Packers in dispatch halls and timber yards need a hand-worked strapping tensioner. It pulls plastic strap tight round a flat-faced load, holds it while the packer closes a seal with a separate sealer, and cuts off the surplus. The strap is already round the load when the tool arrives, with its two ends overlapping on top. The tool must therefore go on and come off from the side and leave free strap ahead of it for the sealer. Only the surplus end may be cut. The tool works all day in dust and gets a drop of oil once a week.

The maker is an aluminium foundry with a machine shop. It has no dip-coating line.

| Need | Target or limit |
|---|---|
| Strap, polypropylene or polyester | 12.7 to 19.05 mm wide, 0.5 to 0.8 mm thick |
| Tension from a hand force of 150 N | at least 1.1 kN |
| Hardest pull, 200 N by hand | no lasting damage, no slip of the strap |
| Strap taken up per full stroke | at least 14 mm |
| Strap lost when the hand lets go | at most 4 mm |
| Hand force to open the empty tool | at most 40 N |
| Hand force to cut the widest, thickest strap | at most 150 N |
| Order of release | held strap has 2 mm of clearance before the cutter starts to move |
| Size when closed | at most 320 x 75 x 105 mm |
| Mass | at most 1.4 kg |
| Volume | 6,000 a year |

# The design

### What the hand and the strap ask

The strap enters sideways, so everything that touches it must overhang from one wall with its end free. I put cutter, windlass and gripper in a row from the nose, above a thin sole. Nothing stands ahead of the nose, so the strap there is free for the sealer. The lever works between two walls behind them.

The hand acts about 170 mm from the pivot. On a 30 mm drum, the strap's effective radius is 15 mm, plus about 1 mm for the wraps and 4 mm for bearing friction. So 150 N gives 150 x 170 / 20 = 1.28 kN, and 200 N gives 1.7 kN. I size the pieces for 2 kN.

### Choices that the open side settles

| Question | Chosen | Rejected, and why |
|---|---|---|
| Pulling | Slotted windlass; the wraps hold the strap | Toothed feed wheel: at a friction of 0.4 it needs 1.7 / 0.4 = 4.3 kN on a line of strap |
| Drum | 30 mm | 40 mm: 150 x 170 / 25 = 1.02 kN, too little. 25 mm: 13.1 mm per stroke, too short |
| Holding | Leaning leg that wedges | Spring clamp: 2.1 kN lifted 2 mm over 71 mm of hand travel averages 60 N, over the 40 N limit |
| Cutting | Half-round blade turning in a slotted sleeve | Guillotine: a guide on each side of the strap would close the open side |

### Windlass and ratchet

The drum has two crossed slots, 3 mm wide and 21.5 mm deep, so the next slot is never more than a quarter turn away. The strap pulls 11 mm outside the wall. That alone loads the near bush with 2 kN x 46 / 30 = 3.1 kN. The push of the holding pawl raises it to about 3.9 kN, or 14 MPa on 28 x 10 mm of bronze.

The ratchet has 36 teeth, 10 degrees each. Letting go loses at most 10 degrees at about 16.6 mm radius, or 2.9 mm. With 24 teeth it would lose 4.3 mm. The lever swings 70 degrees. The holding pawl stands half a tooth out of step with the driving one, which leaves six full clicks per stroke: 60 degrees, or 15.7 mm of strap.

### A gripper that tightens itself

The foot hangs 11 mm below the gripper shaft and slightly ahead of it. The lower strap pulls toward the tail, drags the foot under the shaft and wedges it. The leg leans 6 degrees when empty, 18 on 0.5 mm strap and 23 on 0.8 mm. It therefore locks from a friction of tan 18 to tan 23, or 0.32 to 0.42; I estimate that the drag of its pivots raises this to 0.5. Because the lean changes, the foot is hinged; a rigid one would bear on an edge. A heel on the release arm stops the leg before it can go over centre.

Foot and plug each take half of the 2 kN, so at a lean of 22 degrees the leg carries 1 / sin 22 = 2.7 kN. On the thinnest strap the heel lands first, which I estimate limits the clamp to about 2.45 kN. In the 12 mm shaft, 2.7 kN x 15.5 mm gives 42 N m at the middle of the near bearing, or about 250 MPa.

### One squeeze: release, then cut

Pressing the lever 24 degrees below rest does both jobs. Its underside pushes a roller on the release arm, which lifts the foot. From 10.5 degrees, a hook on the lever raises a pin in the blade and turns it 36 degrees. The blade's flat slopes 3 degrees, so the cut runs across the strap instead of starting everywhere at once. The edge has crossed the slot at about 30 degrees. The lower strap passes beneath the sleeve and stays whole.

Cutting needs an estimated 4 N m at the blade. The blade turns 36 degrees for 13.5 of lever, so the hand supplies 4 x 2.7 / 0.17 = 63 N, plus 20 N for the main spring. With friction I expect about 100 N.

### Pieces and how they are made

| Piece | Material | Process, and what it asks |
|---|---|---|
| Frame, lever | Aluminium A380 | Die-cast, then machined; draft, cored thick places. Steel is 2.9 times as dense |
| Grip | Soft PVC | Moulded over the lever, since the shop cannot dip; even skin, recesses as keys, an opening for the roller's land |
| Windlass | 42CrMo4 | Turned, milled, hardened; steps fall one way |
| Windlass bushes | Phosphor bronze | Turned, pressed in |
| Ratchet wheel, pawls, nose hook | Sintered steel | Pressed and hardened; one outline, one thickness |
| Cutter sleeve, blade pin, plug | 42CrMo4 | Turned, milled, hardened |
| Blade | Tool steel O1 | Turned, milled, edge hardened, ground |
| Foot | 42CrMo4 | Metal injection moulded with its teeth, hardened |
| Leg | 42CrMo4 | Milled from block |
| Gripper shaft | 42CrMo4 | Turned from bar, cross-drilled |
| Release arm | Mild steel S235 | Profiled and milled |
| Roller, spring bush | Free-cutting steel | Turned |
| Roller pin | Stainless steel 303 | Turned |
| Springs | Spring steel | Coiled |
| Plug shim | Spring steel | Punched from strip, 0.1 to 0.5 mm thick in steps of 0.05 |

Bought: the circlip, two wrapped bushes for the gripper shaft, three dowels, three slotted spring pins and five set screws.

### Closing it up from the strap's side

1. Press the bushes into the frame. Lay in the thinnest shim and the plug, and try the gripper with its arm on a loose pin. The gap between foot and plug, with the heel on its stop, shows the thickest shim that still lets the heel land. Fit that shim, the plug and its set screw.
2. Fit the holding pawl with its spring, pin and screw.
3. Fit sleeve and blade, push in the blade pin and lock it from the blade's far end.
4. Lower the main spring with its bush, and the release arm, into the channel. Slide in the gripper shaft with leg and foot, and pin the arm.
5. Lower the lever with its pawl, wheel and hook. Push the windlass through all of them and fit the circlip.

### Check against the brief

| Target | Verdict |
|---|---|
| Strap sizes | Width met: slots 21.5 mm deep, foot 20.6 mm wide. Thickness to be tested: 1.7 mm is free under the blade at full rest, but only about 0.9 mm if the hook leaves it 8 degrees short, as I estimate for the thickest strap |
| 1.1 kN from 150 N | **Missed** by calculation on all but the thinnest strap, as the gripper does not lock; see below. On 0.5 mm strap the hand gives 1.28 kN, but whether the gripper locks is to be tested |
| 200 N, no damage or slip | **Missed** for slip by calculation; damage to be tested; see below |
| 14 mm per stroke | Met: 15.7 mm |
| 4 mm lost | Met: 2.9 mm |
| Opening, 40 N | Not shown yet: about 20 N expected at full squeeze. Winding the main spring 47 degrees further takes 12 N of it; the rest is preload, for which the spring's free angle must still be fixed |
| Cutting, 150 N | To be tested: about 100 N expected |
| 2 mm clear before the cutter moves | **Missed**: the hinge has risen 1.1 mm and the toe still trails |
| Size | Met with the lever pressed down: 284 x 65 x 92 mm, 320 x 75 x 105 mm allowed |
| Mass | Met as drawn: about 1.26 kg estimated, 1.4 kg allowed. The changes below may add at most 0.14 kg |
| 6,000 a year | Not costed; the number suits the casting, moulding and pressing tools chosen |

The missed clearance is the price of an upright leg, which holds better but lifts slowly at first. The gripper has let go by then, and the foot ends about 3 mm clear. The lever must rest higher, so that the foot clears by 2 mm before the hook meets the pin, and its front stop must move on as far, to keep six clicks per stroke; the angle has to be worked out, and the hand reaches further.

Other weak spots:

- **Sole.** The root of the gripper's pad is estimated at 155 MPa at 2 kN, against a yield of 160. Nothing in the tool limits the pull. A break would let the strap fly, so the root must be thicker; how much has to be worked out, and it adds mass.
- **Thin strap.** With all tolerances open, the heel would land early on 0.5 mm strap. The hold could then fall to about 1.55 kN, below the 1.7 kN of a hard pull. A shim therefore sets the plug's height in each tool, one more step in assembly. At a friction of 0.4 the full clamp holds 2 x 0.4 x 2.45 = 1.96 kN. One step of 0.05 mm is about a tenth of the 0.48 mm that the hinge can still sink, so I expect at least 1.75 kN. That margin is thin and has to be tested.
- **Thick strap.** The gripper needs a friction of 0.5, but I reckon with 0.4. Even 0.5 mm strap needs all of that: the drag adds about 3.6 degrees to its lean of 18, and tan 21.6 is 0.40. The leg must be longer, to lean less; its length has to be worked out, and it loads sole and shaft more.
- **Hand.** The lever closes onto the handle with no finger gap, so the cut is made with the palm. It can crush a finger. At full squeeze 25 mm must stay free, the least gap for a finger in ISO 13854. The height limit gives 105 - 92 = 13 mm, so the lever's bulb must be flatter and the handle's walls lower; hook, rest and front stop move up with the lever.
- **Wear.** The soft grip would wear under the roller, so a milled land of the lever comes through it there. How long bare aluminium lasts under a steel roller in dust is to be tested. So is the life of the windlass bushes and ratchet on a weekly drop of oil; the model has no oil holes yet, and the oil's way to the bushes has to be settled first.
- **Service.** A new blade means taking out windlass and lever. A new plug or foot means drawing the gripper shaft and choosing the shim again.

The model that follows lacks five changes: the higher rest, the thicker root, the longer leg, the finger gap and the oil's way to the bushes. All of them hold up its release, as does the main spring's free angle.

design.py (build123d, millimetres) builds the pieces and their assembly, and ends with product, the parts list, where each made piece names the folder of its shop programs. Part 1 of 2:

FILE: design.py
"""Hand windlass tensioner for plastic strap, 12.7 to 19.05 mm wide."""

import math
from functools import cache

from build123d import *


def polar(r, angle):
    return Vector(r, 0).rotate(Axis.Z, angle)


def tan(angle):
    return math.tan(math.radians(angle))


# The three axes and the gripper's hinge, as (x, z)
CUTTER, WINDLASS, SHAFT = Vector(13.5, 18), Vector(49, 30), Vector(95.5, 26.5)
LEG_REACH, LEG_LEAN = 11, 6  # the hinge leads the shaft, by 18 to 23 degrees on strap, so that the strap's pull wedges the foot
HINGE = SHAFT + polar(LEG_REACH, -90 - LEG_LEAN)

# Frame: y = 0 is the face that guides the strap
DRAFT = 1.5
MID, HALF, TAIL_HALF, CHANNEL_HALF, CHANNEL_DRAFT = 20.5, 18.5, 12, 11, 1
BACK = MID + HALF
SOLE_WIDTH, SOLE, SOLE_END, HEEL = 22, 5, 108, 111
PAD_START, PAD_END, PAD, TAPER_START, TAIL_END, TAIL_NARROWS = 74, 114, 9.2, 150, 290, 2.5
PAD_STOCK, PAD_SIDE, PAD_R, LEDGE = 0.4, -0.2, 1.5, 11.1  # the pad is milled level, and runs out in a radius on the ledge along the wall
PAD_CAST = PAD + PAD_STOCK
NOSE = [(2, 0, 0), (0, 1.5, 0), (0.6, 24, 8), (43, 53.3, 22.5)]  # outlines are corners (x, z, radius)
SIDE = NOSE + [(253.5, 45.5, 2), (286, 1.5, 2), (269.5, 1.5, 3), (251, 29, 9), (136.5, 29.3, 12), (HEEL + 0.5, 0, 0)]
FLOOR = [(-5, SOLE, 0), (HEEL - 1.5, SOLE, 4), (133.6, 32.8, 22), (160, 33, 50), (252, 38.5, 9), (282, -2, 0)]
SOLE_EDGE = [(2.6, 0), (0.6, 1.5), (0.8, 8.4), (3.4, 6.2), (6.5, SOLE), (PAD_START, SOLE), (PAD_START, PAD_CAST), (SOLE_END, PAD_CAST), (SOLE_END, 0)]
SOLE_ROOT = [(2, 0), (0, 1.5), (0.2, 9.4), (3.4, 6.7), (6.5, SOLE + 0.4), (PAD_START - 0.5, SOLE + 0.4), (PAD_START - 0.5, PAD_CAST + 0.4), (PAD_END, PAD_CAST + 0.4), (PAD_END, 0)]
NOSE_BOSS_R, SHAFT_BOSS, SHAFT_BOSS_R = 23.5, Vector(97, 27), 15
EJECTOR_X, EJECTOR_D = (5, 50, 98), 4
PLAN = [(-10, MID - HALF), (TAPER_START, MID - HALF), (TAIL_END, MID - TAIL_HALF), (TAIL_END, MID + TAIL_HALF), (TAPER_START, BACK), (-10, BACK)]
END_WALL, END_WALL_R = [(245, 36), (247, 45, 0.6), (251, 45, 0.6), (252, 36)], 24  # closes the channel at the tail; its top is hollow
CORING = [  # from x, to x, y, width, depth; short behind the plug, where the webs between them carry the pad
    (21, 60, 4.5, 3.6, 7), (65, 72, 7.2, 4.4, 13), (74, 85, 7, 5, 18.5), (67, 76, 34, 3.6, 7), *[(x, x + 3.5, 4.5, 3, 5.5) for x in (89, 96, 103)]]
HOOK_WAY = (33, 65)  # the floor's opening for the hook's nose
UP_STOP, DOWN_STOP, SHUT_STOP = Vector(63, 10), (13, 24), Vector(108.5, 14)  # where the lever's toe, a stretch of its belly and the arm's heel land
RIB_T, THRUST_Y = 4, 10.1
STRAP_Y = -SOLE_WIDTH / 2  # middle of the way for strap up to 19.05 (3/4 inch) wide
PAWL_PIN_L, PAWL_PIN_PLAY, PAWL_SCREW_D, PAWL_SCREW_L = 22, 0.03, 6, 6  # the holding pawl's pin slides out once its set screw is undone
MOUTH = 0.4  # countersink of the small holes

# Windlass and its bushes
DRUM_D, DRUM_BORE, DRUM_LENGTH, DRUM_CHAMFER, WINDLASS_ANGLE = 30, 14, 22, 2.3, 57
SLOT, SLOT_DEPTH, DRUM_LEAD = 3, 21.5, 1.2  # takes strap 19.05 x 0.8
NEAR_BUSH = (28, 34, 10)  # bore, outside, length
FAR_BUSH = (16, 20, 8)
NEAR_PRESS, FAR_PRESS, JOURNAL_PLAY = 0.07, 0.06, 0.1  # pressing closes the bores by 0.04
PLAY, TIGHT, END_PLAY = 0.05, 0.03, 0.1  # holes for pressed dowels are reamed TIGHT under size
SEAT_D, SEAT_FLATS, WINDLASS_END = 22, 17, 42.5
CLIP_GROOVE, CLIP_SLOT, CLIP_T, CLIP_Y = 15.2, 1.1, 1, BACK + 0.4  # circlip DIN 471 16 x 1

# Ratchet, in the lever's own (u, v)
TEETH, TOOTH_ROOT, TOOTH_TIP, TOOTH_LEAN, WHEEL_T, WHEEL_Y = 36, 17.1, 18.9, 1.8, 6.4, 19.1
CLICK, SEAT_Y = 360 / TEETH, (WHEEL_Y - WHEEL_T / 2 - 0.2, WHEEL_Y + WHEEL_T / 2 - 0.1)
PAWL_PIVOT, PAWL_BITE, PAWL_PIN_D = Vector(33, 12.5), 54.5, 5
PAWL = [(-22.7, 1.6, 0.4), (-17, 0.8, 6), (-7, -4.6, 8), (1.2, -4.9, 4.3), (9.2, 3.1, 1), (7.8, 4.6, 1), (-4.2, 4.3, 0.4), (-4.2, 2, 0.3), (-7.8, 2, 0.3), (-7.8, 4, 0.4), (-22, 3.9, 0.5)]
PAWL_SEAT, HEEL_SEAT = Vector(-6, 2), Vector(6, -4.6)  # where the springs press
COIL_D, COIL_WIRE, COIL_FITTED, COIL_FREE, COIL_HOLE = 3.2, 0.4, 7, 10, 3.6
SCREW_D, TAP_DRILL, SCREW_L, SPRING_SCREW_L = 5, 4.2, 8, 5  # set screws ISO 4026 M5

# Lever, in its own (u, v): u runs along the arm
LEVER_ANGLE, LEVER_DOWN, LEVER_UP = 30, -24, 70
LEVER_HALF, LEVER_LOW, LEVER_TOP, LEVER_KNEE = 9.5, 9, 26.5, 48
CHEEK_R, LIP_U, NEAR_LIP_U, FACE_R, FACE_H = 20.5, 2, 5, 31, 0.7
FORK_GAP, FORK_TOP, FORK_END, FORK_DRAFT = 6.8, 20.7, 51, 0.6
RECESS, RECESS_WIDE, RECESS_PITCH, WEB = (64, 169), 2.4, 6, 4
GRIP_START, SKIN, FLUTE, FLUTE_V, FLUTE_R, FLUTE_DEEP, FLUTE_BLEND = 53.5, 1.5, (72, 166), 17, 6, 2.6, 4
STEADY_U, STEADY_D, STEADY_DEEP = 168, 4, 5  # a pin of the grip's mould steadies the lever from below and leaves a hole
GRIP_LOW, GRIP_TOP, GRIP_HALF = LEVER_LOW - SKIN, LEVER_TOP + SKIN, LEVER_HALF + SKIN
SAG = 1.4  # degrees by which the underside falls away toward the bulb
LAND, LAND_HALF, LAND_STOCK, LAND_SUNK = (72, 102), 8, 0.4, 0.03  # the roller runs on the lever itself; the land is milled level
BULB = [  # u, underside, top, half width, corner radius
    (156, GRIP_LOW - (156 - GRIP_START) * tan(SAG), GRIP_TOP, GRIP_HALF, 3.5), (162, 4.8, GRIP_TOP, GRIP_HALF, 3.7), (168, 4.6, 28.5, GRIP_HALF, 4.3),
    (174, 4.4, 30.2, 11.2, 5.6), (180, 4.4, 33.8, 11.6, 7.5), (186, 4.7, 38, 12, 9.3), (192, 5.3, 40.7, 12.3, 10.5),
    (198, 6.5, 41.5, 12.2, 10.8), (204, 8.3, 40.5, 11.3, 10.2), (209.5, 11, 37.5, 9.5, 8.7), (213.5, 15, 33, 7, 6.3), (216, 20, 28, 3.8, 3.2)]
POCKETS = [(59, 17.5, 9), (175, 17.5, 13), (181.5, 19.5, 19), (188, 22, 23), (194.5, 23, 25), (201, 24, 23), (207.5, 24.5, 16)]  # u, v, height
KNEE = Vector(LEVER_KNEE, LEVER_LOW)

# Nose hook
HOOK_T, HOOK_Y, HOOK_BORE, RIM_R, NOSE_R, HOOK_LAND = 3.4, 29, 16.15, 25.5, 29, 21
RIM_END, NOTCH_R, HOOK_TAIL = 184, 22.5, 21  # the rim's end still covers the blade pin when the lever is on its stop
CAM, CAM_R, NOSE_BACK, NOSE_ROOT = polar(26, 203), 4, 209, 231  # the arc that lifts the blade pin; angles of the nose's back

# Cutter
SLEEVE_D, SLEEVE_BORE, SLEEVE_OUT, SLEEVE_LEAD = 17.5, 11, 22.5, 1.8
BLADE_OUT, BLADE_ROOT = 22, 0.5
BLADE_FLAT, BLADE_RAKE = 0.15, 3  # the edge slopes, so that the cut runs across the strap
BLADE_PIN_D, BLADE_PIN_REACH, BLADE_PIN_TAIL, BLADE_PIN_ANGLE, BLADE_TURN = 5, 13.8, 3, -13.5, 37
BLADE_PIN_Y, BLADE_HOLE, DRILL_POINT = HOOK_Y - 0.3, 5.1, 31  # the pin bottoms in a blind hole, held by a set screw from the blade's far end
BLADE_THREAD = BACK - BLADE_PIN_Y + 0.8
FLANK, FLANK_END, PIN_SEAT, PIN_CHAMFER, PIN_CONE = 30, 0.5, 2, 1.5, 0.6  # the pin's flats for the hook and the set screw, and its two ends
WINDOW, WINDOW_FLOOR, WINDOW_END = 5.3, -4.5, 0.5  # the way of the blade pin
SLEEVE_SCREW_Y, DIMPLE, DIMPLE_D = 5, 2.2, 5.2

# Gripper
LEG_L, LEG_R, LEG_SOCKET, LEG_NOSE_R, LEG_TILT, LEG_PIN_ANGLE = 20.5, 7.5, 17, 3.6, 13, 110
LEG_HINGE = polar(LEG_REACH, LEG_TILT - LEG_LEAN - 90)
CROSS_PIN_D, CROSS_PIN_L, PEG_L = 3, 16, 12  # spring pins ISO 8752
BEARING_BORE, BEARING_D, NEAR_BEARING_L, FAR_BEARING_L, BEARING_SUNK = 12, 14, 8, 6, 0.5  # wrapped bushes ISO 3547
SHAFT_D, SHAFT_L = BEARING_BORE - 0.02, 56
LEG = [(-9, -12.7, 0.8), (3.8, -15, LEG_NOSE_R), (LEG_R, -3.2, 8), (LEG_R, LEG_R, LEG_R), (-9, LEG_R, 1.5)]
LUG_T, LUG_PITCH, LUG_SLOT, SLOT_PITCH, LUG_ROOF, FOOT_PIN_D, FOOT_HOLE = 2.8, 7.8, 4.8, 9.4, -7, 4, 4.1
FOOT_TOE, FOOT_HEEL, FOOT_WIDE, FOOT_TOP, FOOT_DROP, FOOT_LEAD = -8.5, 10, 20.6, -3.9, 6.3, 1
FOOT_SWING = (-5, 40)  # the lugs meet the slots' roofs, so that the lifted foot stands level
FOOT_SPRING, FOOT_SPRING_Y = (0.4, 2.45, 2, (4.9, 196), (4.7, 150)), STRAP_Y + 5.7  # wire, radius, coils, length and angle of each leg
FOOT_TEETH, PLUG_TEETH = (1.1, 0.9, 60, 26), (1.5, 0.7, 90, 14)  # pitch, depth, angle and number of the grooves
PLUG_X, PLUG_D, PLUG_FLOOR, PLUG_SCREW = 91, 18, 3.2, Vector(82, 5)
SHIM_D, SHIM_T = 14, 0.3  # the middle one of the shims, 0.1 to 0.5 thick, that set the plug's height
PLUG_BASE = PLUG_FLOOR + SHIM_T
PLUG_RIM, NOTCH_D, NOTCH_Y = (1, 0.4), 5.556, STRAP_Y - 1.5  # width and depth of the rim's ramp; the notch for the set screw, and its end
PLUG_TOP = HINGE.Y - FOOT_DROP  # the empty gripper closes on the teeth, which stand 0.06 above the pad

# Release arm, roller and main spring
ARM_L, ARM_T, ARM_Y, ARM_HUB_R, ARM_TIP_R = 49.5, 12.7, 16.55, 9, 4.3
ROLLER_D, ROLLER_T, ROLLER_GAP, ROLLER_PIN_D, HEAD_D, HEAD_T = 11, 6, 6.4, 4, 7.2, 1
FORK_ROOT = ARM_L - ROLLER_D / 2
HEADROOM = (WINDLASS + Vector(GRIP_START, GRIP_LOW).rotate(Axis.Z, LEVER_ANGLE) - SHAFT).dot(polar(1, LEVER_ANGLE - SAG + 90))
ARM_ANGLE = LEVER_ANGLE - SAG + math.degrees(math.asin((HEADROOM - ROLLER_D / 2) / ARM_L))  # the roller touches the lever's land
HUB_T, HUB_END, PEG_AT = 7, 21.5, 17  # the hub is narrowed to make room for the spring
HUB_Y = ARM_Y - (ARM_T - HUB_T) / 2
WIRE, SPRING_R, SPRING_Y, COIL_GAP = 2.5, 10.3, 18.55, 1.04  # pitch over wire
ARM_LEG_ANGLE = ARM_ANGLE - math.degrees(math.asin((SPRING_R + (WIRE + CROSS_PIN_D) / 2) / PEG_AT))
MAIN_SPRING = (WIRE, SPRING_R, 4, (14.5, ARM_LEG_ANGLE), (28.6, 18))
SPACER_D, SPACER_L = 16, 14

HOLD_ANGLE, HOLD_LIFT = LEVER_ANGLE - 7.5 * CLICK, -2.1  # half a tooth out of step with the driving pawl, the holding one rides on a flank
HOLD_PIVOT = WINDLASS + PAWL_PIVOT.rotate(Axis.Z, HOLD_ANGLE)
HOLD_SEAT = HOLD_PIVOT + HEEL_SEAT - Vector(0, COIL_FITTED)
ROLLER = SHAFT + polar(ARM_L, ARM_ANGLE)
LOW = (Align.CENTER, Align.CENTER, Align.MIN)


def outline(corners):
    """A face through corners (x, y) or (x, y, radius)."""
    with BuildSketch() as face:
        Polygon(*[c[:2] for c in corners], align=None)
        for x, y, *r in corners:
            if any(r):
                fillet(face.vertices().sort_by_distance((x, y))[0], r[0])
    return face.sketch


def across(y):
    """The plane of the (x, z) outlines at y; it looks toward -y."""
    return Plane.XZ.offset(-y)


def at(point, y, angle=0):
    """The place of a piece whose z points to the strap's side."""
    return across(y).location * Location(point, angle)


def turned(profile):
    """A solid of revolution about z from corners (radius, z)."""
    return revolve(Plane.XZ * outline(profile), Axis.Z, mode=Mode.PRIVATE)


def rod(d, place, length):
    """A round bar from a place along its z."""
    return Solid.make_cylinder(d / 2, length).moved(place)


def tangent(point, r, side):
    """Where a line from the point touches the circle r about the origin."""
    point = Vector(point)
    return (point.normalized() * r).rotate(Axis.Z, side * math.degrees(math.acos(r / point.length)))


def side_edges(part):
    """The edges round the faces that look along y."""
    return [e for f in part.faces() if abs(f.normal_at().Y) > 0.99 for e in f.outer_wire().edges()]


def rib(corners, y0, y1):
    """An outline (x, z) that stands on the channel's floor from y0 to y1, with drafted sides."""
    with BuildPart() as part:
        with BuildSketch(across(y1)):
            add(outline(corners))
        extrude(amount=y1 - y0)
        with BuildSketch(Plane.XY.offset(SOLE - 1)):
            with Locations((WINDLASS.X, (y0 + y1) / 2)):
                Rectangle(TAIL_END, y1 - y0)
        extrude(amount=40, taper=CHANNEL_DRAFT, mode=Mode.INTERSECT)
    return part.part


def upright(point, z):
    """At height z, the drafted face through the point that looks toward the nose."""
    return (point.X + (z - point.Y) * tan(DRAFT), z)


@cache
def channel():
    """The room between the walls."""
    with BuildPart() as room:
        for x, half in ((-5, CHANNEL_HALF), (TAPER_START + 20, CHANNEL_HALF), (TAIL_END, CHANNEL_HALF - TAIL_NARROWS)):
            with BuildSketch(Plane.YZ.offset(x)):
                Polygon(*[(MID + s * (half + (z - SOLE) * tan(CHANNEL_DRAFT)), z) for s, z in ((-1, -5), (1, -5), (1, 60), (-1, 60))], align=None)
        loft(ruled=True)
        with BuildSketch(across(BACK)):
            add(outline(FLOOR + [(TAIL_END, -2), (TAIL_END, 58), (-5, 58)]))
        extrude(amount=BACK, mode=Mode.INTERSECT)
        fillet([e for e in side_edges(room.part) if e.bounding_box().min.Z > -1.9 and e.center().Z < 45 and -4 < e.center().X < TAIL_END - 1], 1)
    return room.part


@cache
def frame_casting():
    with BuildPart() as frame:
        with BuildSketch(across(BACK)):
            add(outline(SIDE))
        extrude(amount=2 * HALF)
        with BuildSketch():
            add(outline(PLAN))
        extrude(amount=60, mode=Mode.INTERSECT)
        fillet([e for e in side_edges(frame.part) if e.center().Z > 1.5], 1.2)

        # Raised faces round cutter, windlass and gripper
        with BuildPart(mode=Mode.ADD) as bosses:
            with BuildSketch(across(4)):
                with Locations(WINDLASS):
                    Circle(NOSE_BOSS_R)
                    Rectangle(2 * NOSE_BOSS_R, 60, align=(Align.CENTER, Align.MAX))
                    Rectangle(60, 80, align=(Align.MAX, Align.CENTER))
                add(outline(SIDE), mode=Mode.INTERSECT)
                with Locations(SHAFT_BOSS):
                    Circle(SHAFT_BOSS_R)
                    Rectangle(2 * SHAFT_BOSS_R, SHAFT_BOSS.Y - SOLE, align=(Align.CENTER, Align.MAX))
            extrude(amount=4)
            fillet([e for e in bosses.edges().group_by(Axis.Y)[0] if e.center().Z > SOLE + 1], 0.8)

        # Sole, with its lip and the gripper's pad
        for y, corners in ((-SOLE_WIDTH, SOLE_EDGE), (4, SOLE_ROOT)):
            with BuildSketch(across(y)):
                add(outline(corners))
        loft(ruled=True)
        with BuildSketch(across(4)):
            add(outline([(PAD_START + 0.2, SOLE), (PAD_END + 0.3, SOLE + 0.3), (PAD_END + 0.3, LEDGE), (PAD_START + 0.2, LEDGE)]))
        extrude(amount=4 - PAD_SIDE + PAD_R, taper=DRAFT)
        with BuildSketch(across(-SOLE_WIDTH)):
            with Locations(*[(x, SOLE / 2) for x in EJECTOR_X]):
                Circle(EJECTOR_D / 2)
        extrude(amount=-0.2, mode=Mode.SUBTRACT)

        add(channel(), mode=Mode.SUBTRACT)
        with BuildPart():
            with BuildSketch(across(MID)):
                add(outline(END_WALL))
            extrude(amount=CHANNEL_HALF, both=True)
            add(rod(2 * END_WALL_R, Pos(TAPER_START, MID, END_WALL[1][1] + END_WALL_R - 2.5) * Rot(Y=90), TAIL_END), mode=Mode.SUBTRACT)

        # Two ribs carry the holding pawl and stop the lever both ways
        low = tangent(KNEE, CHEEK_R, -1)
        front, rear = (WINDLASS + (low + (KNEE - low).normalized() * k).rotate(Axis.Z, LEVER_ANGLE + LEVER_DOWN) for k in DOWN_STOP)
        x, z, _ = HOLD_PIVOT
        cheek = [upright(UP_STOP, SOLE - 1), (x + 5.6, SOLE - 1), (x + 5, z + 3, 2), (x + 1.8, z + 6, 2), (x + 1.2, rear.Y, 0.8),
                 (rear.X, rear.Y), (front.X, front.Y), (front.X - 1, front.Y - 2), upright(UP_STOP, UP_STOP.Y + 4)]
        near, far = WHEEL_Y - WHEEL_T / 2, WHEEL_Y + WHEEL_T / 2
        add([rib(cheek, SOLE, near), rib(cheek, far, far + RIB_T)])

        # Thrust rib and stop for the release arm
        add(rib([(SHAFT.X + s * half, z) for s, half, z in ((-1, 1.8, SOLE - 1), (1, 1.8, SOLE - 1), (1, 1.2, SHAFT.Y + 10), (-1, 1.2, SHAFT.Y + 10))], 8, THRUST_Y))
        add(rib([upright(SHUT_STOP, SOLE - 1), (PAD_END, SOLE - 1), (PAD_END + 2, SOLE + 1), (PAD_END + 1.6, SHUT_STOP.Y + 4), upright(SHUT_STOP, SHUT_STOP.Y + 4)], SOLE, near))

        # Grooves that core out the feet of the walls
        for start, end, y, wide, deep in CORING:
            with BuildPart(mode=Mode.SUBTRACT) as groove:
                with BuildSketch():
                    with Locations(((start + end) / 2, y)):
                        SlotOverall(end - start, wide)
                extrude(amount=deep, taper=3)
                fillet(groove.edges().group_by(Axis.Z)[-1], 1)

        # Seat for the holding pawl's spring
        with Locations((HOLD_SEAT.X, WHEEL_Y, SOLE - 1)):
            Cone(3.7, 3.5, 3.5, align=LOW)
        add(rod(COIL_HOLE, Pos(*xyz(HOLD_SEAT, WHEEL_Y)), 5), mode=Mode.SUBTRACT)

        # Way for the hook's nose
        with BuildSketch():
            with Locations((sum(HOOK_WAY) / 2, HOOK_Y)):
                RectangleRounded(HOOK_WAY[1] - HOOK_WAY[0], HOOK_T + 1, 0.5)
        extrude(amount=SOLE + 1, taper=-2, mode=Mode.SUBTRACT)
    return frame.part


def countersink(d):
    """The chamfer at the mouth of a hole; the face is z = 0."""
    return turned([(0, 0), (d / 2 + MOUTH, 0), (0, -d / 2 - MOUTH)])

def make_frame():
    with BuildPart() as frame:
        add(frame_casting())
        for point, d, start, end in (
            (CUTTER, SLEEVE_D, 0, BACK), (SHAFT, BEARING_D, 0, BACK), (WINDLASS, NEAR_BUSH[1], 0, 12), (WINDLASS, FAR_BUSH[1], 30, BACK),
            (HOLD_PIVOT, PAWL_PIN_D + PAWL_PIN_PLAY, BACK - PAWL_SCREW_L - PAWL_PIN_L - 0.5, BACK), (HOLD_PIVOT, PAWL_SCREW_D, 30, BACK),
            (PLUG_SCREW, SCREW_D, -SOLE_WIDTH, NOTCH_Y + 1.3), (PLUG_SCREW, TAP_DRILL, NOTCH_Y, NOTCH_Y + 2.6),
        ):
            add(rod(d, at(point, end), end - start), mode=Mode.SUBTRACT)
        add(countersink(SCREW_D).moved(at(PLUG_SCREW, -SOLE_WIDTH)), mode=Mode.SUBTRACT)
        add(rod(SCREW_D, Pos(CUTTER.X, SLEEVE_SCREW_Y), CUTTER.Y), mode=Mode.SUBTRACT)

        # The pad's level face and the plug's seat
        with BuildSketch(Plane.YZ.offset(PAD_START - 1)):
            add(outline([(-SOLE_WIDTH - 1, PAD), (PAD_SIDE, PAD, PAD_R), (PAD_SIDE, LEDGE + 1), (-SOLE_WIDTH - 1, LEDGE + 1)]))
        extrude(amount=PAD_END - PAD_START + 2, mode=Mode.SUBTRACT)
        with Locations((PLUG_X, STRAP_Y)):
            add(turned([(0, PLUG_FLOOR), (PLUG_D / 2, PLUG_FLOOR, PAD_R), (PLUG_D / 2, LEDGE), (0, LEDGE)]), mode=Mode.SUBTRACT)
    return frame.part


def arm_section(row, inset=0):
    """The handle's section, drafted both ways from the parting."""
    u, low, top, half, r = row
    low, top, half, r = low + inset, top - inset, half - inset, r - inset
    lean = half * tan(DRAFT)
    corners = [(low, 0), (low + lean, -half, r), (top - lean, -half, r), (top, 0), (top - lean, half, r), (low + lean, half, r)]
    return Plane.YZ.offset(u) * outline(corners)


def underside(u):
    """The height of the grip's underside at the parting."""
    return GRIP_LOW - (u - GRIP_START) * tan(SAG)


def bulb(inset=0):
    first, last = BULB[0][0], BULB[-1][0]
    return loft([arm_section((u - inset * ((u - first) / (last - first)) ** 4, *rest), inset) for u, *rest in BULB], mode=Mode.PRIVATE)


def fork_room(back=0):
    """The gap in the lever's head, which opens downward."""
    with BuildPart() as room:
        with BuildSketch(Plane.XZ.offset(-FORK_TOP)):
            with Locations((FORK_END, MID - WHEEL_Y)):
                RectangleRounded(90, FORK_GAP, 1, align=(Align.MAX, Align.CENTER))
        extrude(amount=50 + back, taper=-FORK_DRAFT)
    return room.part

def flutes(r, blend=0):
    """The hollow along each side of the handle; a blend rounds its rim."""
    length, middle = FLUTE[1] - FLUTE[0], (sum(FLUTE) / 2, FLUTE_V)
    with BuildPart() as pair:
        with Locations((*middle, GRIP_HALF + FLUTE_R - FLUTE_DEEP)):
            Cylinder(r, length + 2 * r, rotation=(0, 90, 0))
        fillet(pair.edges().filter_by(GeomType.CIRCLE), r - 0.01)
        if blend:
            with BuildSketch(Plane.XY.offset(GRIP_HALF + 0.2)):
                with Locations(middle):
                    SlotCenterToCenter(length, 2 * r + blend)
            extrude(amount=2 * r)
            fillet(pair.faces().filter_by(Axis.Z).sort_by(Axis.Z)[0].inner_wires()[0].edges(), blend)
        mirror(about=Plane.XY)
    return pair.part


@cache
def lever_blank():
    with BuildPart() as lever:
        lip, end = Vector(NEAR_LIP_U, LEVER_TOP), BULB[1][0]
        low, under_lip = tangent(KNEE, CHEEK_R, -1), Vector(LIP_U, math.sqrt(CHEEK_R**2 - LIP_U**2))
        for front in ([(LIP_U, LEVER_TOP), under_lip], [lip, tangent(lip, CHEEK_R, 1)]):  # far half, near half
            if lever.part:
                mirror(about=Plane.XY, mode=Mode.REPLACE)
            with BuildSketch():
                with BuildLine():
                    Polyline(low, KNEE, (end, LEVER_LOW - (end - LEVER_KNEE) * tan(SAG)), (end, LEVER_TOP), *front)
                    ThreePointArc(front[-1], (-CHEEK_R, 0), low)
                make_face()
            extrude(amount=LEVER_HALF, taper=DRAFT)
        sides = lever.faces().filter_by(Axis.Z).sort_by(Axis.Z)
        fillet([e for f in (sides[0], sides[-1]) for e in f.edges() if e.center().X < end - 1 and (f is sides[-1] or e.center().X > 20)], 1)

        # Thrust face
        with BuildSketch(Plane.XY.offset(LEVER_HALF)):
            add(lever.faces().sort_by(Axis.Z)[-1].moved(Pos(Z=-LEVER_HALF)))
            Circle(FACE_R, mode=Mode.INTERSECT)
        extrude(amount=FACE_H)
        add(bulb(SKIN + 0.2))

        # Toe that ends the forward swing
        with BuildSketch():
            toe = [(Vector(upright(UP_STOP, z)) - WINDLASS).rotate(Axis.Z, -LEVER_ANGLE - LEVER_UP) for z in (UP_STOP.Y - 0.6, UP_STOP.Y + 7)]
            add(outline([(-CHEEK_R + 1.5, 1), (toe[0].X, toe[0].Y, 0.8), (toe[1].X, toe[1].Y)]))
        extrude(amount=LEVER_HALF - 1, both=True, taper=DRAFT)

        # Land for the roller, which comes through the skin
        with BuildSketch():
            start, stop = LAND
            add(outline([(start, underside(start) - LAND_STOCK), (stop, underside(stop) - LAND_STOCK), (stop, LEVER_LOW + 1), (start, LEVER_LOW + 1)]))
        extrude(amount=LAND_HALF, both=True, taper=DRAFT)

        # The skin follows the flutes; narrow recesses core out the arm and key it
        add(flutes(FLUTE_R + SKIN + 0.3), mode=Mode.SUBTRACT)
        with BuildPart(mode=Mode.SUBTRACT) as recesses:
            with BuildSketch(Plane.XY.offset(WEB / 2)):
                with Locations((sum(RECESS) / 2, FLUTE_V)), GridLocations(0, RECESS_PITCH, 1, 2):
                    SlotOverall(RECESS[1] - RECESS[0], RECESS_WIDE)
                for u, v, height in POCKETS:
                    with Locations((u, v)):
                        SlotOverall(height, RECESS_WIDE, rotation=90)
            extrude(amount=10, taper=-3)
            fillet(recesses.edges().group_by(Axis.Z)[0], 0.8)
            mirror(about=Plane.XY)
    return lever.part


@cache
def lever_casting():
    with BuildPart() as lever:
        add(lever_blank())
        add(fork_room(), mode=Mode.SUBTRACT)

        # Nest for the hook
        with BuildSketch(Plane.XY.offset(MID - HOOK_Y + HOOK_T / 2 + 0.15)):
            add(outline([(-30, -30), (HOOK_TAIL + 3, -30), (HOOK_TAIL + 3, HOOK_LAND + 0.1, 2), (LIP_U + 0.3, HOOK_LAND + 0.1), (LIP_U + 0.3, 30), (-30, 30)]))
        extrude(amount=-4, mode=Mode.SUBTRACT)
    return lever.part


def steady_pin():
    """The pin of the grip's mould, from its seat in the lever outward."""
    return rod(STEADY_D, Pos(STEADY_U, BULB[2][1] + SKIN + STEADY_DEEP) * Rot(X=90), 40)


@cache
def make_lever():
    with BuildPart() as lever:
        add(lever_casting())
        add(rod(NEAR_BUSH[0], Pos(), 12), mode=Mode.SUBTRACT)
        add(rod(FAR_BUSH[0], Pos(Z=-12), 12), mode=Mode.SUBTRACT)
        add(rod(PAWL_PIN_D - TIGHT, Pos(PAWL_PIVOT) * Pos(Z=-12), 24), mode=Mode.SUBTRACT)
        add(rod(SCREW_D, Pos(PAWL_PIVOT + PAWL_SEAT) * Pos(Z=MID - WHEEL_Y) * Rot(X=-90), 12), mode=Mode.SUBTRACT)
        add(countersink(PAWL_PIN_D).moved(Pos(PAWL_PIVOT) * Pos(Z=LEVER_HALF)), mode=Mode.SUBTRACT)

        # The roller's land is milled level
        with BuildSketch():
            start, stop = LAND[0] - 1, LAND[1] + 1
            add(outline([(start, 0), (stop, 0), (stop, underside(stop) + LAND_SUNK), (start, underside(start) + LAND_SUNK)]))
        extrude(amount=LEVER_HALF, both=True, mode=Mode.SUBTRACT)
        add(steady_pin(), mode=Mode.SUBTRACT)
    return lever.part


@cache
def grip_skin():
    # The skin is moulded over the lever rather than dipped in plastisol
    with BuildPart() as skin:
        add(bulb())
        loft([arm_section((GRIP_START, GRIP_LOW, *BULB[0][2:])), arm_section(BULB[0])], ruled=True)
        fillet(skin.faces().sort_by(Axis.X)[0].edges(), 0.8)
        add(flutes(FLUTE_R, FLUTE_BLEND), mode=Mode.SUBTRACT)
    return skin.part


def make_grip():
    with BuildPart() as grip:
        add(grip_skin())
        add([lever_blank(), steady_pin()], mode=Mode.SUBTRACT)
    return grip.part


def windlass_shaft(stock=0):
    """Corners (radius, z) from the far end to the drum; z = -y."""
    near, seat, far = (NEAR_BUSH[0] - JOURNAL_PLAY) / 2, (SEAT_D - 0.1) / 2, (FAR_BUSH[0] - JOURNAL_PLAY) / 2
    a, b = -SEAT_Y[0], -SEAT_Y[1]
    return [(far - 0.8, -WINDLASS_END), (far + stock, 0.8 + stock - WINDLASS_END), (far + stock, b), (seat - 0.5, b), (seat, b + 0.5), (seat, a),
            (near - 0.5, a), (near + stock, a + 0.5 + stock), (near + stock, END_PLAY), (DRUM_D / 2, END_PLAY)]


def slot_mouth(lead, deep):
    """A strap slot with the lead-in at its mouth, which runs along x; the end face is z = 0."""
    with BuildPart() as mouth:
        with BuildSketch(Plane.YZ):
            Polygon((-SLOT / 2, -deep), (SLOT / 2, -deep), (SLOT / 2, -lead), (SLOT / 2 + lead * tan(30), 0), (-SLOT / 2 - lead * tan(30), 0), (-SLOT / 2, -lead), align=None)
        extrude(amount=DRUM_D, both=True)
    return mouth.part


def make_windlass():
    r, bore, floor = DRUM_D / 2, DRUM_BORE / 2, DRUM_LENGTH - SLOT_DEPTH
    with BuildPart() as windlass:
        drum = [(r, DRUM_LENGTH - DRUM_CHAMFER), (r - DRUM_CHAMFER, DRUM_LENGTH), (bore + 0.7, DRUM_LENGTH), (bore, DRUM_LENGTH - 0.7), (bore, floor), (0, floor)]
        add(turned([(0, -WINDLASS_END)] + windlass_shaft() + drum))  # the diamond knurl is pressed in on the lathe and drawn plain
        add(turned([(x, -CLIP_Y - z) for x, z in ((CLIP_GROOVE / 2, 0), (r, 0), (r, CLIP_SLOT), (CLIP_GROOVE / 2, CLIP_SLOT))]), mode=Mode.SUBTRACT)
        with Locations((0, 0, DRUM_LENGTH)):
            for angle in (0, 90):
                add(slot_mouth(DRUM_LEAD, SLOT_DEPTH), rotation=(0, 0, angle), mode=Mode.SUBTRACT)
        with BuildSketch(Plane.XY.offset(-SEAT_Y[0])):
            with GridLocations(0, SEAT_FLATS + 6, 1, 2):
                Rectangle(SEAT_D, 6)
        extrude(amount=-WHEEL_T - 1, mode=Mode.SUBTRACT)
    return windlass.part


def make_bush(bore, outside, length, over=0):
    with BuildPart() as bush:
        Cylinder((outside + over) / 2, length, align=LOW)
        Hole(bore / 2)
        chamfer(bush.edges().filter_by(GeomType.CIRCLE), 0.3)
    return bush.part


def make_near_bush():
    return make_bush(*NEAR_BUSH, NEAR_PRESS)


def make_far_bush():
    return make_bush(*FAR_BUSH, FAR_PRESS)


def make_spring_bush():
    return make_bush(BEARING_BORE + 0.2, SPACER_D, SPACER_L)


def make_wheel():
    first = LEVER_ANGLE + PAWL_BITE - WINDLASS_ANGLE
    with BuildPart() as wheel:
        with BuildSketch() as teeth:
            Polygon(*[polar(r, first + k * CLICK + lean) for k in range(TEETH) for r, lean in ((TOOTH_ROOT, 0), (TOOTH_TIP, TOOTH_LEAN))], align=None)
            fillet(teeth.vertices(), 0.4)
            with BuildSketch(mode=Mode.SUBTRACT) as bore:
                Circle(SEAT_D / 2 + 0.05)
                Rectangle(2 * SEAT_D, SEAT_FLATS + 0.2, mode=Mode.INTERSECT)
                fillet([v for v in bore.vertices() if abs(v.Y) > 1], 1.2)
        extrude(amount=WHEEL_T / 2, both=True)
    return wheel.part


def make_pawl():
    with BuildPart() as pawl:
        with BuildSketch():
            add(outline(PAWL))
            Circle(PAWL_PIN_D / 2 + 0.1, mode=Mode.SUBTRACT)
        extrude(amount=WHEEL_T / 2 - 0.1, both=True)
    return pawl.part


def make_hook():
    """The nose lifts the blade pin; the rim's end brings it back, and the rim keeps it down."""
    with BuildPart() as hook:
        with BuildSketch() as flat:
            with BuildLine():
                top = Vector(LIP_U + 0.1, math.sqrt(RIM_R**2 - (LIP_U + 0.1) ** 2))
                tail, hub = Vector(HOOK_TAIL, HOOK_LAND), RIM_R - 7
                RadiusArc(top, polar(RIM_R, RIM_END), -RIM_R)
                start, middle, end = (CAM + CAM.normalized().rotate(Axis.Z, a) * CAM_R for a in (-135, -90, -45))
                Polyline(polar(RIM_R, RIM_END), polar(NOTCH_R, RIM_END), start)
                ThreePointArc(start, middle, end)
                Polyline(end, polar(NOSE_R, NOSE_BACK), polar(hub, NOSE_ROOT))
                ThreePointArc(polar(hub, NOSE_ROOT), (0, -hub), tangent(tail, hub, -1))
                Polyline(tangent(tail, hub, -1), tail, (top.X, HOOK_LAND), top)
            make_face()
            fillet([v for v in flat.vertices() if (Vector(v) - tangent(tail, hub, -1)).length > 0.1], 0.5)
            Circle(HOOK_BORE / 2, mode=Mode.SUBTRACT)
        extrude(amount=HOOK_T / 2, both=True)
    return hook.part


def make_sleeve():
    r, bore = (SLEEVE_D - PLAY) / 2, SLEEVE_BORE / 2
    with BuildPart() as sleeve:
        add(turned([(bore, -BACK), (r - 0.5, -BACK), (r, 0.5 - BACK), (r, SLEEVE_OUT - 1), (r - 1, SLEEVE_OUT), (bore, SLEEVE_OUT)]))
        with Locations((0, 0, SLEEVE_OUT)):
            add(slot_mouth(SLEEVE_LEAD, SLOT_DEPTH), mode=Mode.SUBTRACT)
        with BuildSketch(Plane.XZ.offset(-WINDOW_FLOOR)):
            SlotCenterPoint((SLEEVE_D / 2, -BLADE_PIN_Y), (WINDOW_END, -BLADE_PIN_Y), WINDOW)
        extrude(amount=-SLEEVE_D, mode=Mode.SUBTRACT)
        add(rod(DIMPLE_D, Pos(0, DIMPLE - r, -SLEEVE_SCREW_Y) * Rot(X=90), 3), mode=Mode.SUBTRACT)  # seat for the set screw
    return sleeve.part


def make_blade():
    r, end = (SLEEVE_BORE - PLAY) / 2, BLADE_OUT
    with BuildPart() as blade:
        add(turned([(0, -BACK), (r - 0.5, -BACK), (r, 0.5 - BACK), (r, end - 0.3), (r - 0.3, end), (0, end)]))
        with BuildSketch(Plane.YZ.rotated((-BLADE_RAKE, 0, 0))):  # the flat and the round meet in the cutting edge
            Polygon((-2 * r, BLADE_ROOT), (BLADE_FLAT, BLADE_ROOT), (BLADE_FLAT, end - 1), (BLADE_FLAT + 2, end + 1), (-2 * r, end + 1), align=None)
        extrude(amount=SLEEVE_BORE, both=True, mode=Mode.SUBTRACT)
        hole = turned([(0, -BLADE_HOLE / 2 * tan(DRILL_POINT)), (BLADE_HOLE / 2, 0), (BLADE_HOLE / 2, SLEEVE_BORE), (0, SLEEVE_BORE)])
        add(hole.moved(Pos(Z=-BLADE_PIN_Y) * Rot(Z=BLADE_PIN_ANGLE) * Rot(Y=90) * Pos(Z=-BLADE_PIN_TAIL)), mode=Mode.SUBTRACT)
        add(rod(SCREW_D, Pos(Z=-BACK), BLADE_THREAD), mode=Mode.SUBTRACT)
    return blade.part


def make_blade_pin():
    """Its flank bears on the whole width of the hook's nose; z = 0 lies on the blade's axis."""
    r, tip, tail = BLADE_PIN_D / 2, BLADE_PIN_REACH, -BLADE_PIN_TAIL
    with BuildPart() as pin:
        seat = tail - PIN_CONE * tan(DRILL_POINT)
        add(turned([(0, seat), (BLADE_HOLE / 2 - PIN_CONE, seat), (r, tail), (r, tip - PIN_CHAMFER), (r - PIN_CHAMFER, tip), (0, tip)]))
        with BuildSketch(Plane.YZ):
            Polygon((FLANK_END, tip), (-r - 1, tip), (-r - 1, tip - (r + 1 + FLANK_END) / tan(FLANK)), align=None)
        extrude(amount=r, both=True, mode=Mode.SUBTRACT)
        with Locations((PIN_SEAT, 0, BLADE_PIN_TAIL)):
            Box(r, 2 * r, tip, align=(Align.MIN, Align.CENTER, Align.MAX), mode=Mode.SUBTRACT)
    return pin.part


def cross_hole(z, angle):
    return rod(CROSS_PIN_D, Pos(Z=z) * Rot(Z=angle) * Rot(Y=90) * Pos(Z=-15), 30)


def make_leg():
    with BuildPart() as leg:
        with BuildSketch():
            add(outline(LEG))
            with Locations(LEG_HINGE):
                Circle((FOOT_PIN_D - TIGHT) / 2, mode=Mode.SUBTRACT)
        extrude(amount=LEG_L / 2, both=True)
        chamfer(leg.faces().sort_by(Axis.Z)[-1].outer_wire().edges(), 0.4)
        add(rod(BEARING_BORE, Pos(Z=-LEG_L / 2), LEG_SOCKET), mode=Mode.SUBTRACT)
        with Locations((0, LUG_ROOF, -SLOT_PITCH / 2), (0, LUG_ROOF, SLOT_PITCH / 2)):
            Box(30, 12, LUG_SLOT, align=(Align.CENTER, Align.MAX, Align.CENTER), mode=Mode.SUBTRACT)
        add(cross_hole(0, LEG_PIN_ANGLE + LEG_TILT), mode=Mode.SUBTRACT)
    return leg.part


def teeth(pitch, deep, angle, count):
    """Crossing V-grooves below z = 0; they leave pointed teeth that face the strap's pull with an edge."""
    half = deep * tan(angle / 2)
    with BuildPart() as grooves:
        for turn in (45, -45):
            with BuildSketch(Plane.YZ.rotated((0, 0, turn))):
                with GridLocations(pitch, 0, count, 1):
                    Polygon((-half, 0), (0, -deep), (half, 0), align=None)
            extrude(amount=pitch * count / 2, both=True)
    return grooves.part


def foot_blank():
    roof, (low, high) = LUG_ROOF - LEG_HINGE.Y, [90 - LEG_TILT - a for a in FOOT_SWING]
    ridge = polar(roof / math.cos(math.radians(low - high) / 2), (low + high) / 2)
    front, back = polar(roof, low) + polar(6, low + 90), ridge.X + (ridge.Y - FOOT_TOP) * tan(high)
    with BuildPart() as foot:
        with BuildSketch():
            add(outline([(FOOT_TOE, -FOOT_DROP), (FOOT_HEEL, -FOOT_DROP), (FOOT_HEEL, FOOT_TOP), (FOOT_TOE, FOOT_TOP)]))
        extrude(amount=FOOT_WIDE / 2, both=True)
        chamfer(foot.edges().filter_by(Axis.X).group_by(Axis.Y)[0], FOOT_LEAD)  # lead-in for the strap
        with BuildPart():
            with BuildSketch():
                add(outline([(front.X - 0.8, FOOT_TOP), (back, FOOT_TOP), (ridge.X, ridge.Y, 6), (front.X, front.Y, 0.8)]))
            extrude(amount=FOOT_WIDE / 2, both=True)
            with BuildSketch(Plane.XZ.offset(-FOOT_TOP)):
                with GridLocations(0, LUG_PITCH, 1, 2):
                    Rectangle(40, LUG_T)
            extrude(amount=-10, taper=0.6, mode=Mode.INTERSECT)
        add(teeth(*FOOT_TEETH).moved(Plane.XZ.offset(FOOT_DROP).location * Pos((FOOT_TOE + FOOT_HEEL) / 2, 0)), mode=Mode.SUBTRACT)
    return foot.part


def make_foot():
    with BuildPart() as foot:
        add(foot_blank())
        Hole(FOOT_HOLE / 2)
    return foot.part

def make_plug():
    r, height = PLUG_D / 2 - 0.1, PLUG_TOP - PLUG_BASE
    with BuildPart() as plug:
        add(turned([(0, 0), (r - PAD_R, 0), (r, PAD_R), (r, height - PLUG_RIM[1]), (r - PLUG_RIM[0], height), (0, height)]))
        add(teeth(*PLUG_TEETH).moved(Pos(Z=height)), mode=Mode.SUBTRACT)
        add(rod(NOTCH_D, Pos(PLUG_SCREW.X - PLUG_X, NOTCH_Y - STRAP_Y, PLUG_SCREW.Y - PLUG_BASE) * Rot(X=90), PLUG_D), mode=Mode.SUBTRACT)  # the set screw bears on the notch's end
    return plug.part


def make_shim():
    with BuildPart() as shim:
        Cylinder(SHIM_D / 2, SHIM_T, align=LOW)
    return shim.part


def make_shaft():
    with BuildPart() as shaft:
        add(rod(SHAFT_D, Pos(Z=-BACK), SHAFT_L))
        chamfer(shaft.edges().filter_by(GeomType.CIRCLE), 0.5)
        add(cross_hole(-STRAP_Y, LEG_PIN_ANGLE), mode=Mode.SUBTRACT)
        add(cross_hole(-HUB_Y, ARM_ANGLE + 90), mode=Mode.SUBTRACT)
    return shaft.part


def arm_outline():
    lean = math.degrees(math.asin((ARM_HUB_R - ARM_TIP_R) / ARM_L))
    with BuildSketch() as flat:
        with BuildLine():
            hub, tip = polar(ARM_HUB_R, 90 - lean), Vector(ARM_L, 0) + polar(ARM_TIP_R, 90 - lean)
            ThreePointArc(hub, (-ARM_HUB_R, 0), (hub.X, -hub.Y))
            ThreePointArc(tip, (ARM_L + ARM_TIP_R, 0), (tip.X, -tip.Y))
            Line(hub, tip)
            Line((hub.X, -hub.Y), (tip.X, -tip.Y))
        make_face()
        x, z, _ = SHUT_STOP - SHAFT  # the heel keeps the leg from going over centre
        add(outline([(6, -5.6), (-3, -8), (x - 2.5, z - 1, 0.8), (x, z - 0.6, 0.8), (x, z + 3.5, 0.8)]), rotation=-ARM_ANGLE)
    return flat.sketch


def make_arm():
    with BuildPart() as arm:
        with BuildSketch():
            add(arm_outline())
            for x, d in ((0, BEARING_BORE), (PEG_AT, CROSS_PIN_D), (ARM_L, ROLLER_PIN_D)):
                with Locations((x, 0)):
                    Circle(d / 2, mode=Mode.SUBTRACT)
        extrude(amount=ARM_T / 2, both=True)
        with BuildSketch(Plane.XZ):
            SlotCenterPoint((ARM_L, 0), (FORK_ROOT, 0), ROLLER_GAP)
        extrude(amount=ARM_HUB_R, both=True, mode=Mode.SUBTRACT)
        with Locations((HUB_END, 0, ARM_T / 2 - HUB_T)):
            Box(ARM_L, ARM_L, ARM_T, align=(Align.MAX, Align.CENTER, Align.MAX), mode=Mode.SUBTRACT)
        add(cross_hole(ARM_Y - HUB_Y, 90), mode=Mode.SUBTRACT)
    return arm.part


def make_roller():
    return make_bush(ROLLER_PIN_D + 0.2, ROLLER_D, ROLLER_T)


def make_roller_pin():
    r = (ROLLER_PIN_D + TIGHT) / 2
    with BuildPart() as pin:
        add(turned([(0, -ARM_T), (r - 0.3, -ARM_T), (r, 0.8 - ARM_T), (r, 0), (HEAD_D / 2, 0), (HEAD_D / 2, HEAD_T - 0.3), (HEAD_D / 2 - 0.3, HEAD_T), (0, HEAD_T)]))
    return pin.part


def spring_wrap(coils, first, last):
    return 360 * coils + 180 + last[1] - first[1]


def spring_path(wire, r, coils, first, last):
    """From the tip of the first leg, round the coils and away from the strap, to the tip of the last."""
    with BuildLine() as path:
        coil = Helix(COIL_GAP * wire, COIL_GAP * wire * spring_wrap(coils, first, last) / 360, r, direction=(0, 0, -1), lefthand=True, mode=Mode.PRIVATE)
        start = math.degrees(math.atan2((coil @ 0).Y, (coil @ 0).X))
        coil = add(coil.rotate(Axis.Z, first[1] + 90 - start)).edge()
        Line(coil @ 0 + polar(*first), coil @ 0)
        Line(coil @ 1, coil @ 1 + polar(*last))
    return path.wire()

def torsion_spring(wire, *sizes):
    path = spring_path(wire, *sizes)
    with BuildPart() as spring:
        with BuildSketch(Plane(path @ 0, z_dir=path % 0)):
            Circle(wire / 2)
        sweep(path=path, transition=Transition.TRANSFORMED)
    return spring.part


def make_main_spring():
    return torsion_spring(*MAIN_SPRING)


def make_foot_spring():
    return torsion_spring(*FOOT_SPRING)


def make_coil_spring():
    # The coils are drawn as a tube of the fitted length
    with BuildPart() as spring:
        Cylinder(COIL_D / 2, COIL_FITTED, align=LOW)
        Hole(COIL_D / 2 - COIL_WIRE)
    return spring.part


# Bought pieces, at their fitted sizes


def make_set_screw(d, length):
    with BuildPart() as screw:
        add(turned([(0, -length), (d / 2 - 0.6, -length), (d / 2, 0.6 - length), (d / 2, 0), (0, 0)]))
        with BuildSketch():
            RegularPolygon(d / 4, 6, major_radius=False)
        extrude(amount=-0.39 * length, mode=Mode.SUBTRACT)
    return screw.part


def make_dowel(d, length):
    with BuildPart() as pin:
        add(turned([(0, 0), (d / 2 - 0.2, 0), (d / 2, 0.8), (d / 2, length, 0.08 * d), (0, length)]))
    return pin.part


def make_spring_pin(length):
    with BuildPart() as pin:
        Cylinder(CROSS_PIN_D / 2, length)
        chamfer(pin.edges().filter_by(GeomType.CIRCLE), 0.3)
        Hole(CROSS_PIN_D / 2 - 0.6)
        Box(0.36, CROSS_PIN_D, length, align=(Align.CENTER, Align.MAX, Align.CENTER), mode=Mode.SUBTRACT)
    return pin.part


def make_bearing(length):
    bore, r = BEARING_BORE / 2, BEARING_D / 2
    with BuildPart() as bush:
        add(turned([(bore, 0), (r - 0.2, 0), (r, 0.6), (r, length - 0.6), (r - 0.2, length), (bore, length)]))
        with Locations((r, 0)):
            Box(r, 0.2, length, align=LOW, mode=Mode.SUBTRACT)  # the joint lies on the unloaded side
    return bush.part


def make_circlip():
    inner, lug, gap = CLIP_GROOVE / 2, 3.7, 3.3
    with BuildPart() as ring:
        with BuildSketch():
            with Locations((0, 0.44)):
                Circle(inner + 1.76)
            Rectangle(gap + 6.8, 2 * inner, align=(Align.CENTER, Align.MAX))
            Circle(inner + lug, mode=Mode.INTERSECT)
            Circle(inner, mode=Mode.SUBTRACT)
            Rectangle(gap, 2 * inner, align=(Align.CENTER, Align.MAX), mode=Mode.SUBTRACT)
            with Locations((-3.35, -9), (3.35, -9)):
                Circle(0.85, mode=Mode.SUBTRACT)
        extrude(amount=CLIP_T)
    return ring.part


def xyz(point, y):
    return [point.X, y, point.Y]


def way(angle):
    return xyz(polar(1, angle), 0)


if __name__ == "__main__":
    lever = at(WINDLASS, MID, LEVER_ANGLE)
    drive_pivot = WINDLASS + PAWL_PIVOT.rotate(Axis.Z, LEVER_ANGLE)
    drive_seat = drive_pivot + PAWL_SEAT.rotate(Axis.Z, LEVER_ANGLE)
    drive_screw = drive_seat + polar(COIL_FITTED, LEVER_ANGLE + 90)
    radial = Rot(Y=90)  # turns a piece's z into the plane of the outlines
    pawl, coil, spring_pin, screw = make_pawl(), make_coil_spring(), make_spring_pin(CROSS_PIN_L), make_set_screw(SCREW_D, SCREW_L)
    main_spring, foot_spring = at(SHAFT, SPRING_Y), at(HINGE, FOOT_SPRING_Y)
    assembly = Compound(children=[
        Location() * make_frame(),  # Frame-1
        lever * make_lever(),  # Lever-1
        lever * make_grip(),  # Grip-1
        at(WINDLASS, 0, WINDLASS_ANGLE) * make_windlass(),  # Windlass-1
        at(WINDLASS, NEAR_BUSH[2]) * make_near_bush(),  # Near bush-1
        at(WINDLASS, BACK) * make_far_bush(),  # Far bush-1
        at(WINDLASS, CLIP_Y + CLIP_T + 0.05) * make_circlip(),  # Circlip-1
        at(WINDLASS, WHEEL_Y, WINDLASS_ANGLE) * make_wheel(),  # Ratchet wheel-1
        at(drive_pivot, WHEEL_Y, LEVER_ANGLE) * pawl,  # Pawl-1
        at(HOLD_PIVOT, WHEEL_Y, HOLD_ANGLE + HOLD_LIFT) * pawl,  # Pawl-2
        at(drive_pivot, MID + 7.5) * make_dowel(PAWL_PIN_D, 16),  # Lever pawl pin-1
        at(HOLD_PIVOT, BACK - PAWL_SCREW_L) * make_dowel(PAWL_PIN_D, PAWL_PIN_L),  # Frame pawl pin-1
        at(HOLD_PIVOT, BACK) * Rot(X=180) * make_set_screw(PAWL_SCREW_D, PAWL_SCREW_L),  # Pawl screw-1
        at(drive_seat, WHEEL_Y, LEVER_ANGLE + 90) * radial * coil,  # Coil spring-1
        at(HOLD_SEAT, WHEEL_Y, 90) * radial * coil,  # Coil spring-2
        at(drive_screw, WHEEL_Y, LEVER_ANGLE + 90) * radial * Pos(Z=SPRING_SCREW_L) * make_set_screw(SCREW_D, SPRING_SCREW_L),  # Spring screw-1
        at(WINDLASS, HOOK_Y, LEVER_ANGLE) * make_hook(),  # Nose hook-1
        at(CUTTER, 0) * make_sleeve(),  # Cutter sleeve-1
        at(CUTTER, 0) * make_blade(),  # Blade-1
        at(CUTTER, BLADE_PIN_Y, BLADE_PIN_ANGLE) * radial * make_blade_pin(),  # Blade pin-1
        at(CUTTER, SLEEVE_SCREW_Y, -90) * radial * Pos(Z=(SLEEVE_D - PLAY) / 2 - DIMPLE + SCREW_L) * screw,  # Set screw-1
        at(PLUG_SCREW, NOTCH_Y - SCREW_L) * screw,  # Set screw-2
        at(CUTTER, BLADE_PIN_Y + PIN_SEAT + SCREW_L) * Rot(X=180) * screw,  # Set screw-3
        Pos(PLUG_X, STRAP_Y, PLUG_FLOOR) * make_shim(),  # Plug shim-1
        Pos(PLUG_X, STRAP_Y, PLUG_BASE) * make_plug(),  # Gripper plug-1
        at(SHAFT, BEARING_SUNK + NEAR_BEARING_L) * make_bearing(NEAR_BEARING_L),  # Near bearing-1
        at(SHAFT, BACK - BEARING_SUNK) * make_bearing(FAR_BEARING_L),  # Far bearing-1
        at(SHAFT, 0) * make_shaft(),  # Gripper shaft-1
        at(SHAFT, STRAP_Y, -LEG_TILT) * make_leg(),  # Gripper leg-1
        at(HINGE, STRAP_Y) * make_foot(),  # Gripper foot-1
        foot_spring * make_foot_spring(),  # Foot spring-1
        at(HINGE, STRAP_Y + 10) * make_dowel(FOOT_PIN_D, 20),  # Foot pin-1
        at(SHAFT, STRAP_Y, LEG_PIN_ANGLE) * radial * Pos(Z=0.8) * spring_pin,  # Spring pin-1
        at(SHAFT, HUB_Y, ARM_ANGLE + 90) * radial * spring_pin,  # Spring pin-2
        at(SHAFT + polar(PEG_AT, ARM_ANGLE), ARM_Y) * make_spring_pin(PEG_L),  # Spring peg-1
        at(SHAFT, ARM_Y, ARM_ANGLE) * make_arm(),  # Release arm-1
        at(ROLLER, ARM_Y + ROLLER_T / 2) * make_roller(),  # Roller-1
        at(ROLLER, ARM_Y - ARM_T / 2) * make_roller_pin(),  # Roller pin-1
        at(SHAFT, HUB_Y + HUB_T / 2 + 0.2 + SPACER_L) * make_spring_bush(),  # Spring bush-1
        main_spring * make_main_spring(),  # Main spring-1
    ])

    def made(folder, material, finish):
        return {"folder": folder, "material": material, "finish": finish}

    def dowel(d, length):
        return {"bought": f"hardened dowel pin {d} m6 x {length}, steel, ISO 8734", "material": "hardened steel, 60 HRC", "finish": "blackened steel"}

    def bearing(length):
        return {"bought": f"wrapped composite bush {BEARING_BORE} x {BEARING_D} x {length}", "material": "mild steel strip with sintered bronze and PTFE lining",
                "finish": "tin-plated steel", "grams": round(0.3 * length, 1)}

    def slotted_pin(length):
        return {"bought": f"slotted spring pin ISO 8752 {CROSS_PIN_D} x {length}, heavy duty, 6.32 kN", "material": "spring steel", "finish": BLACK,
                "grams": round(0.033 * length, 2), "flexible": True}

    def tips(copy, path, first, last):
        return {"copy": copy, "from": [first, list(path @ 0)], "to": [last, list(path @ 1)]}

    def hinge(name, on, point, y, **more):
        return {"name": name, "type": "hinge", "on": on, "moves": name, "at": xyz(point, y), "axis": NEAR, **more}

    def put(copy, side=None):
        return {"put": [copy], "from": side, "travel": 80} if side else {"put": [copy]}

    BLACK, NEAR, FAR, UP = "blackened steel", [0, -1, 0], [0, 1, 0], [0, 0, 1]
    LIFTED, CLOSED = {"lever": LEVER_DOWN, "foot": FOOT_SWING[1]}, {"lever": 0, "foot": 0}
    TENSION, HAND, WEDGE, CUT = 2000, 200, 2700, 4  # newtons in the strap, on the grip and along the wedged leg; newton metres on the blade
    product = {
        "name": "Strapping tensioner",
        "yearly": 6000,
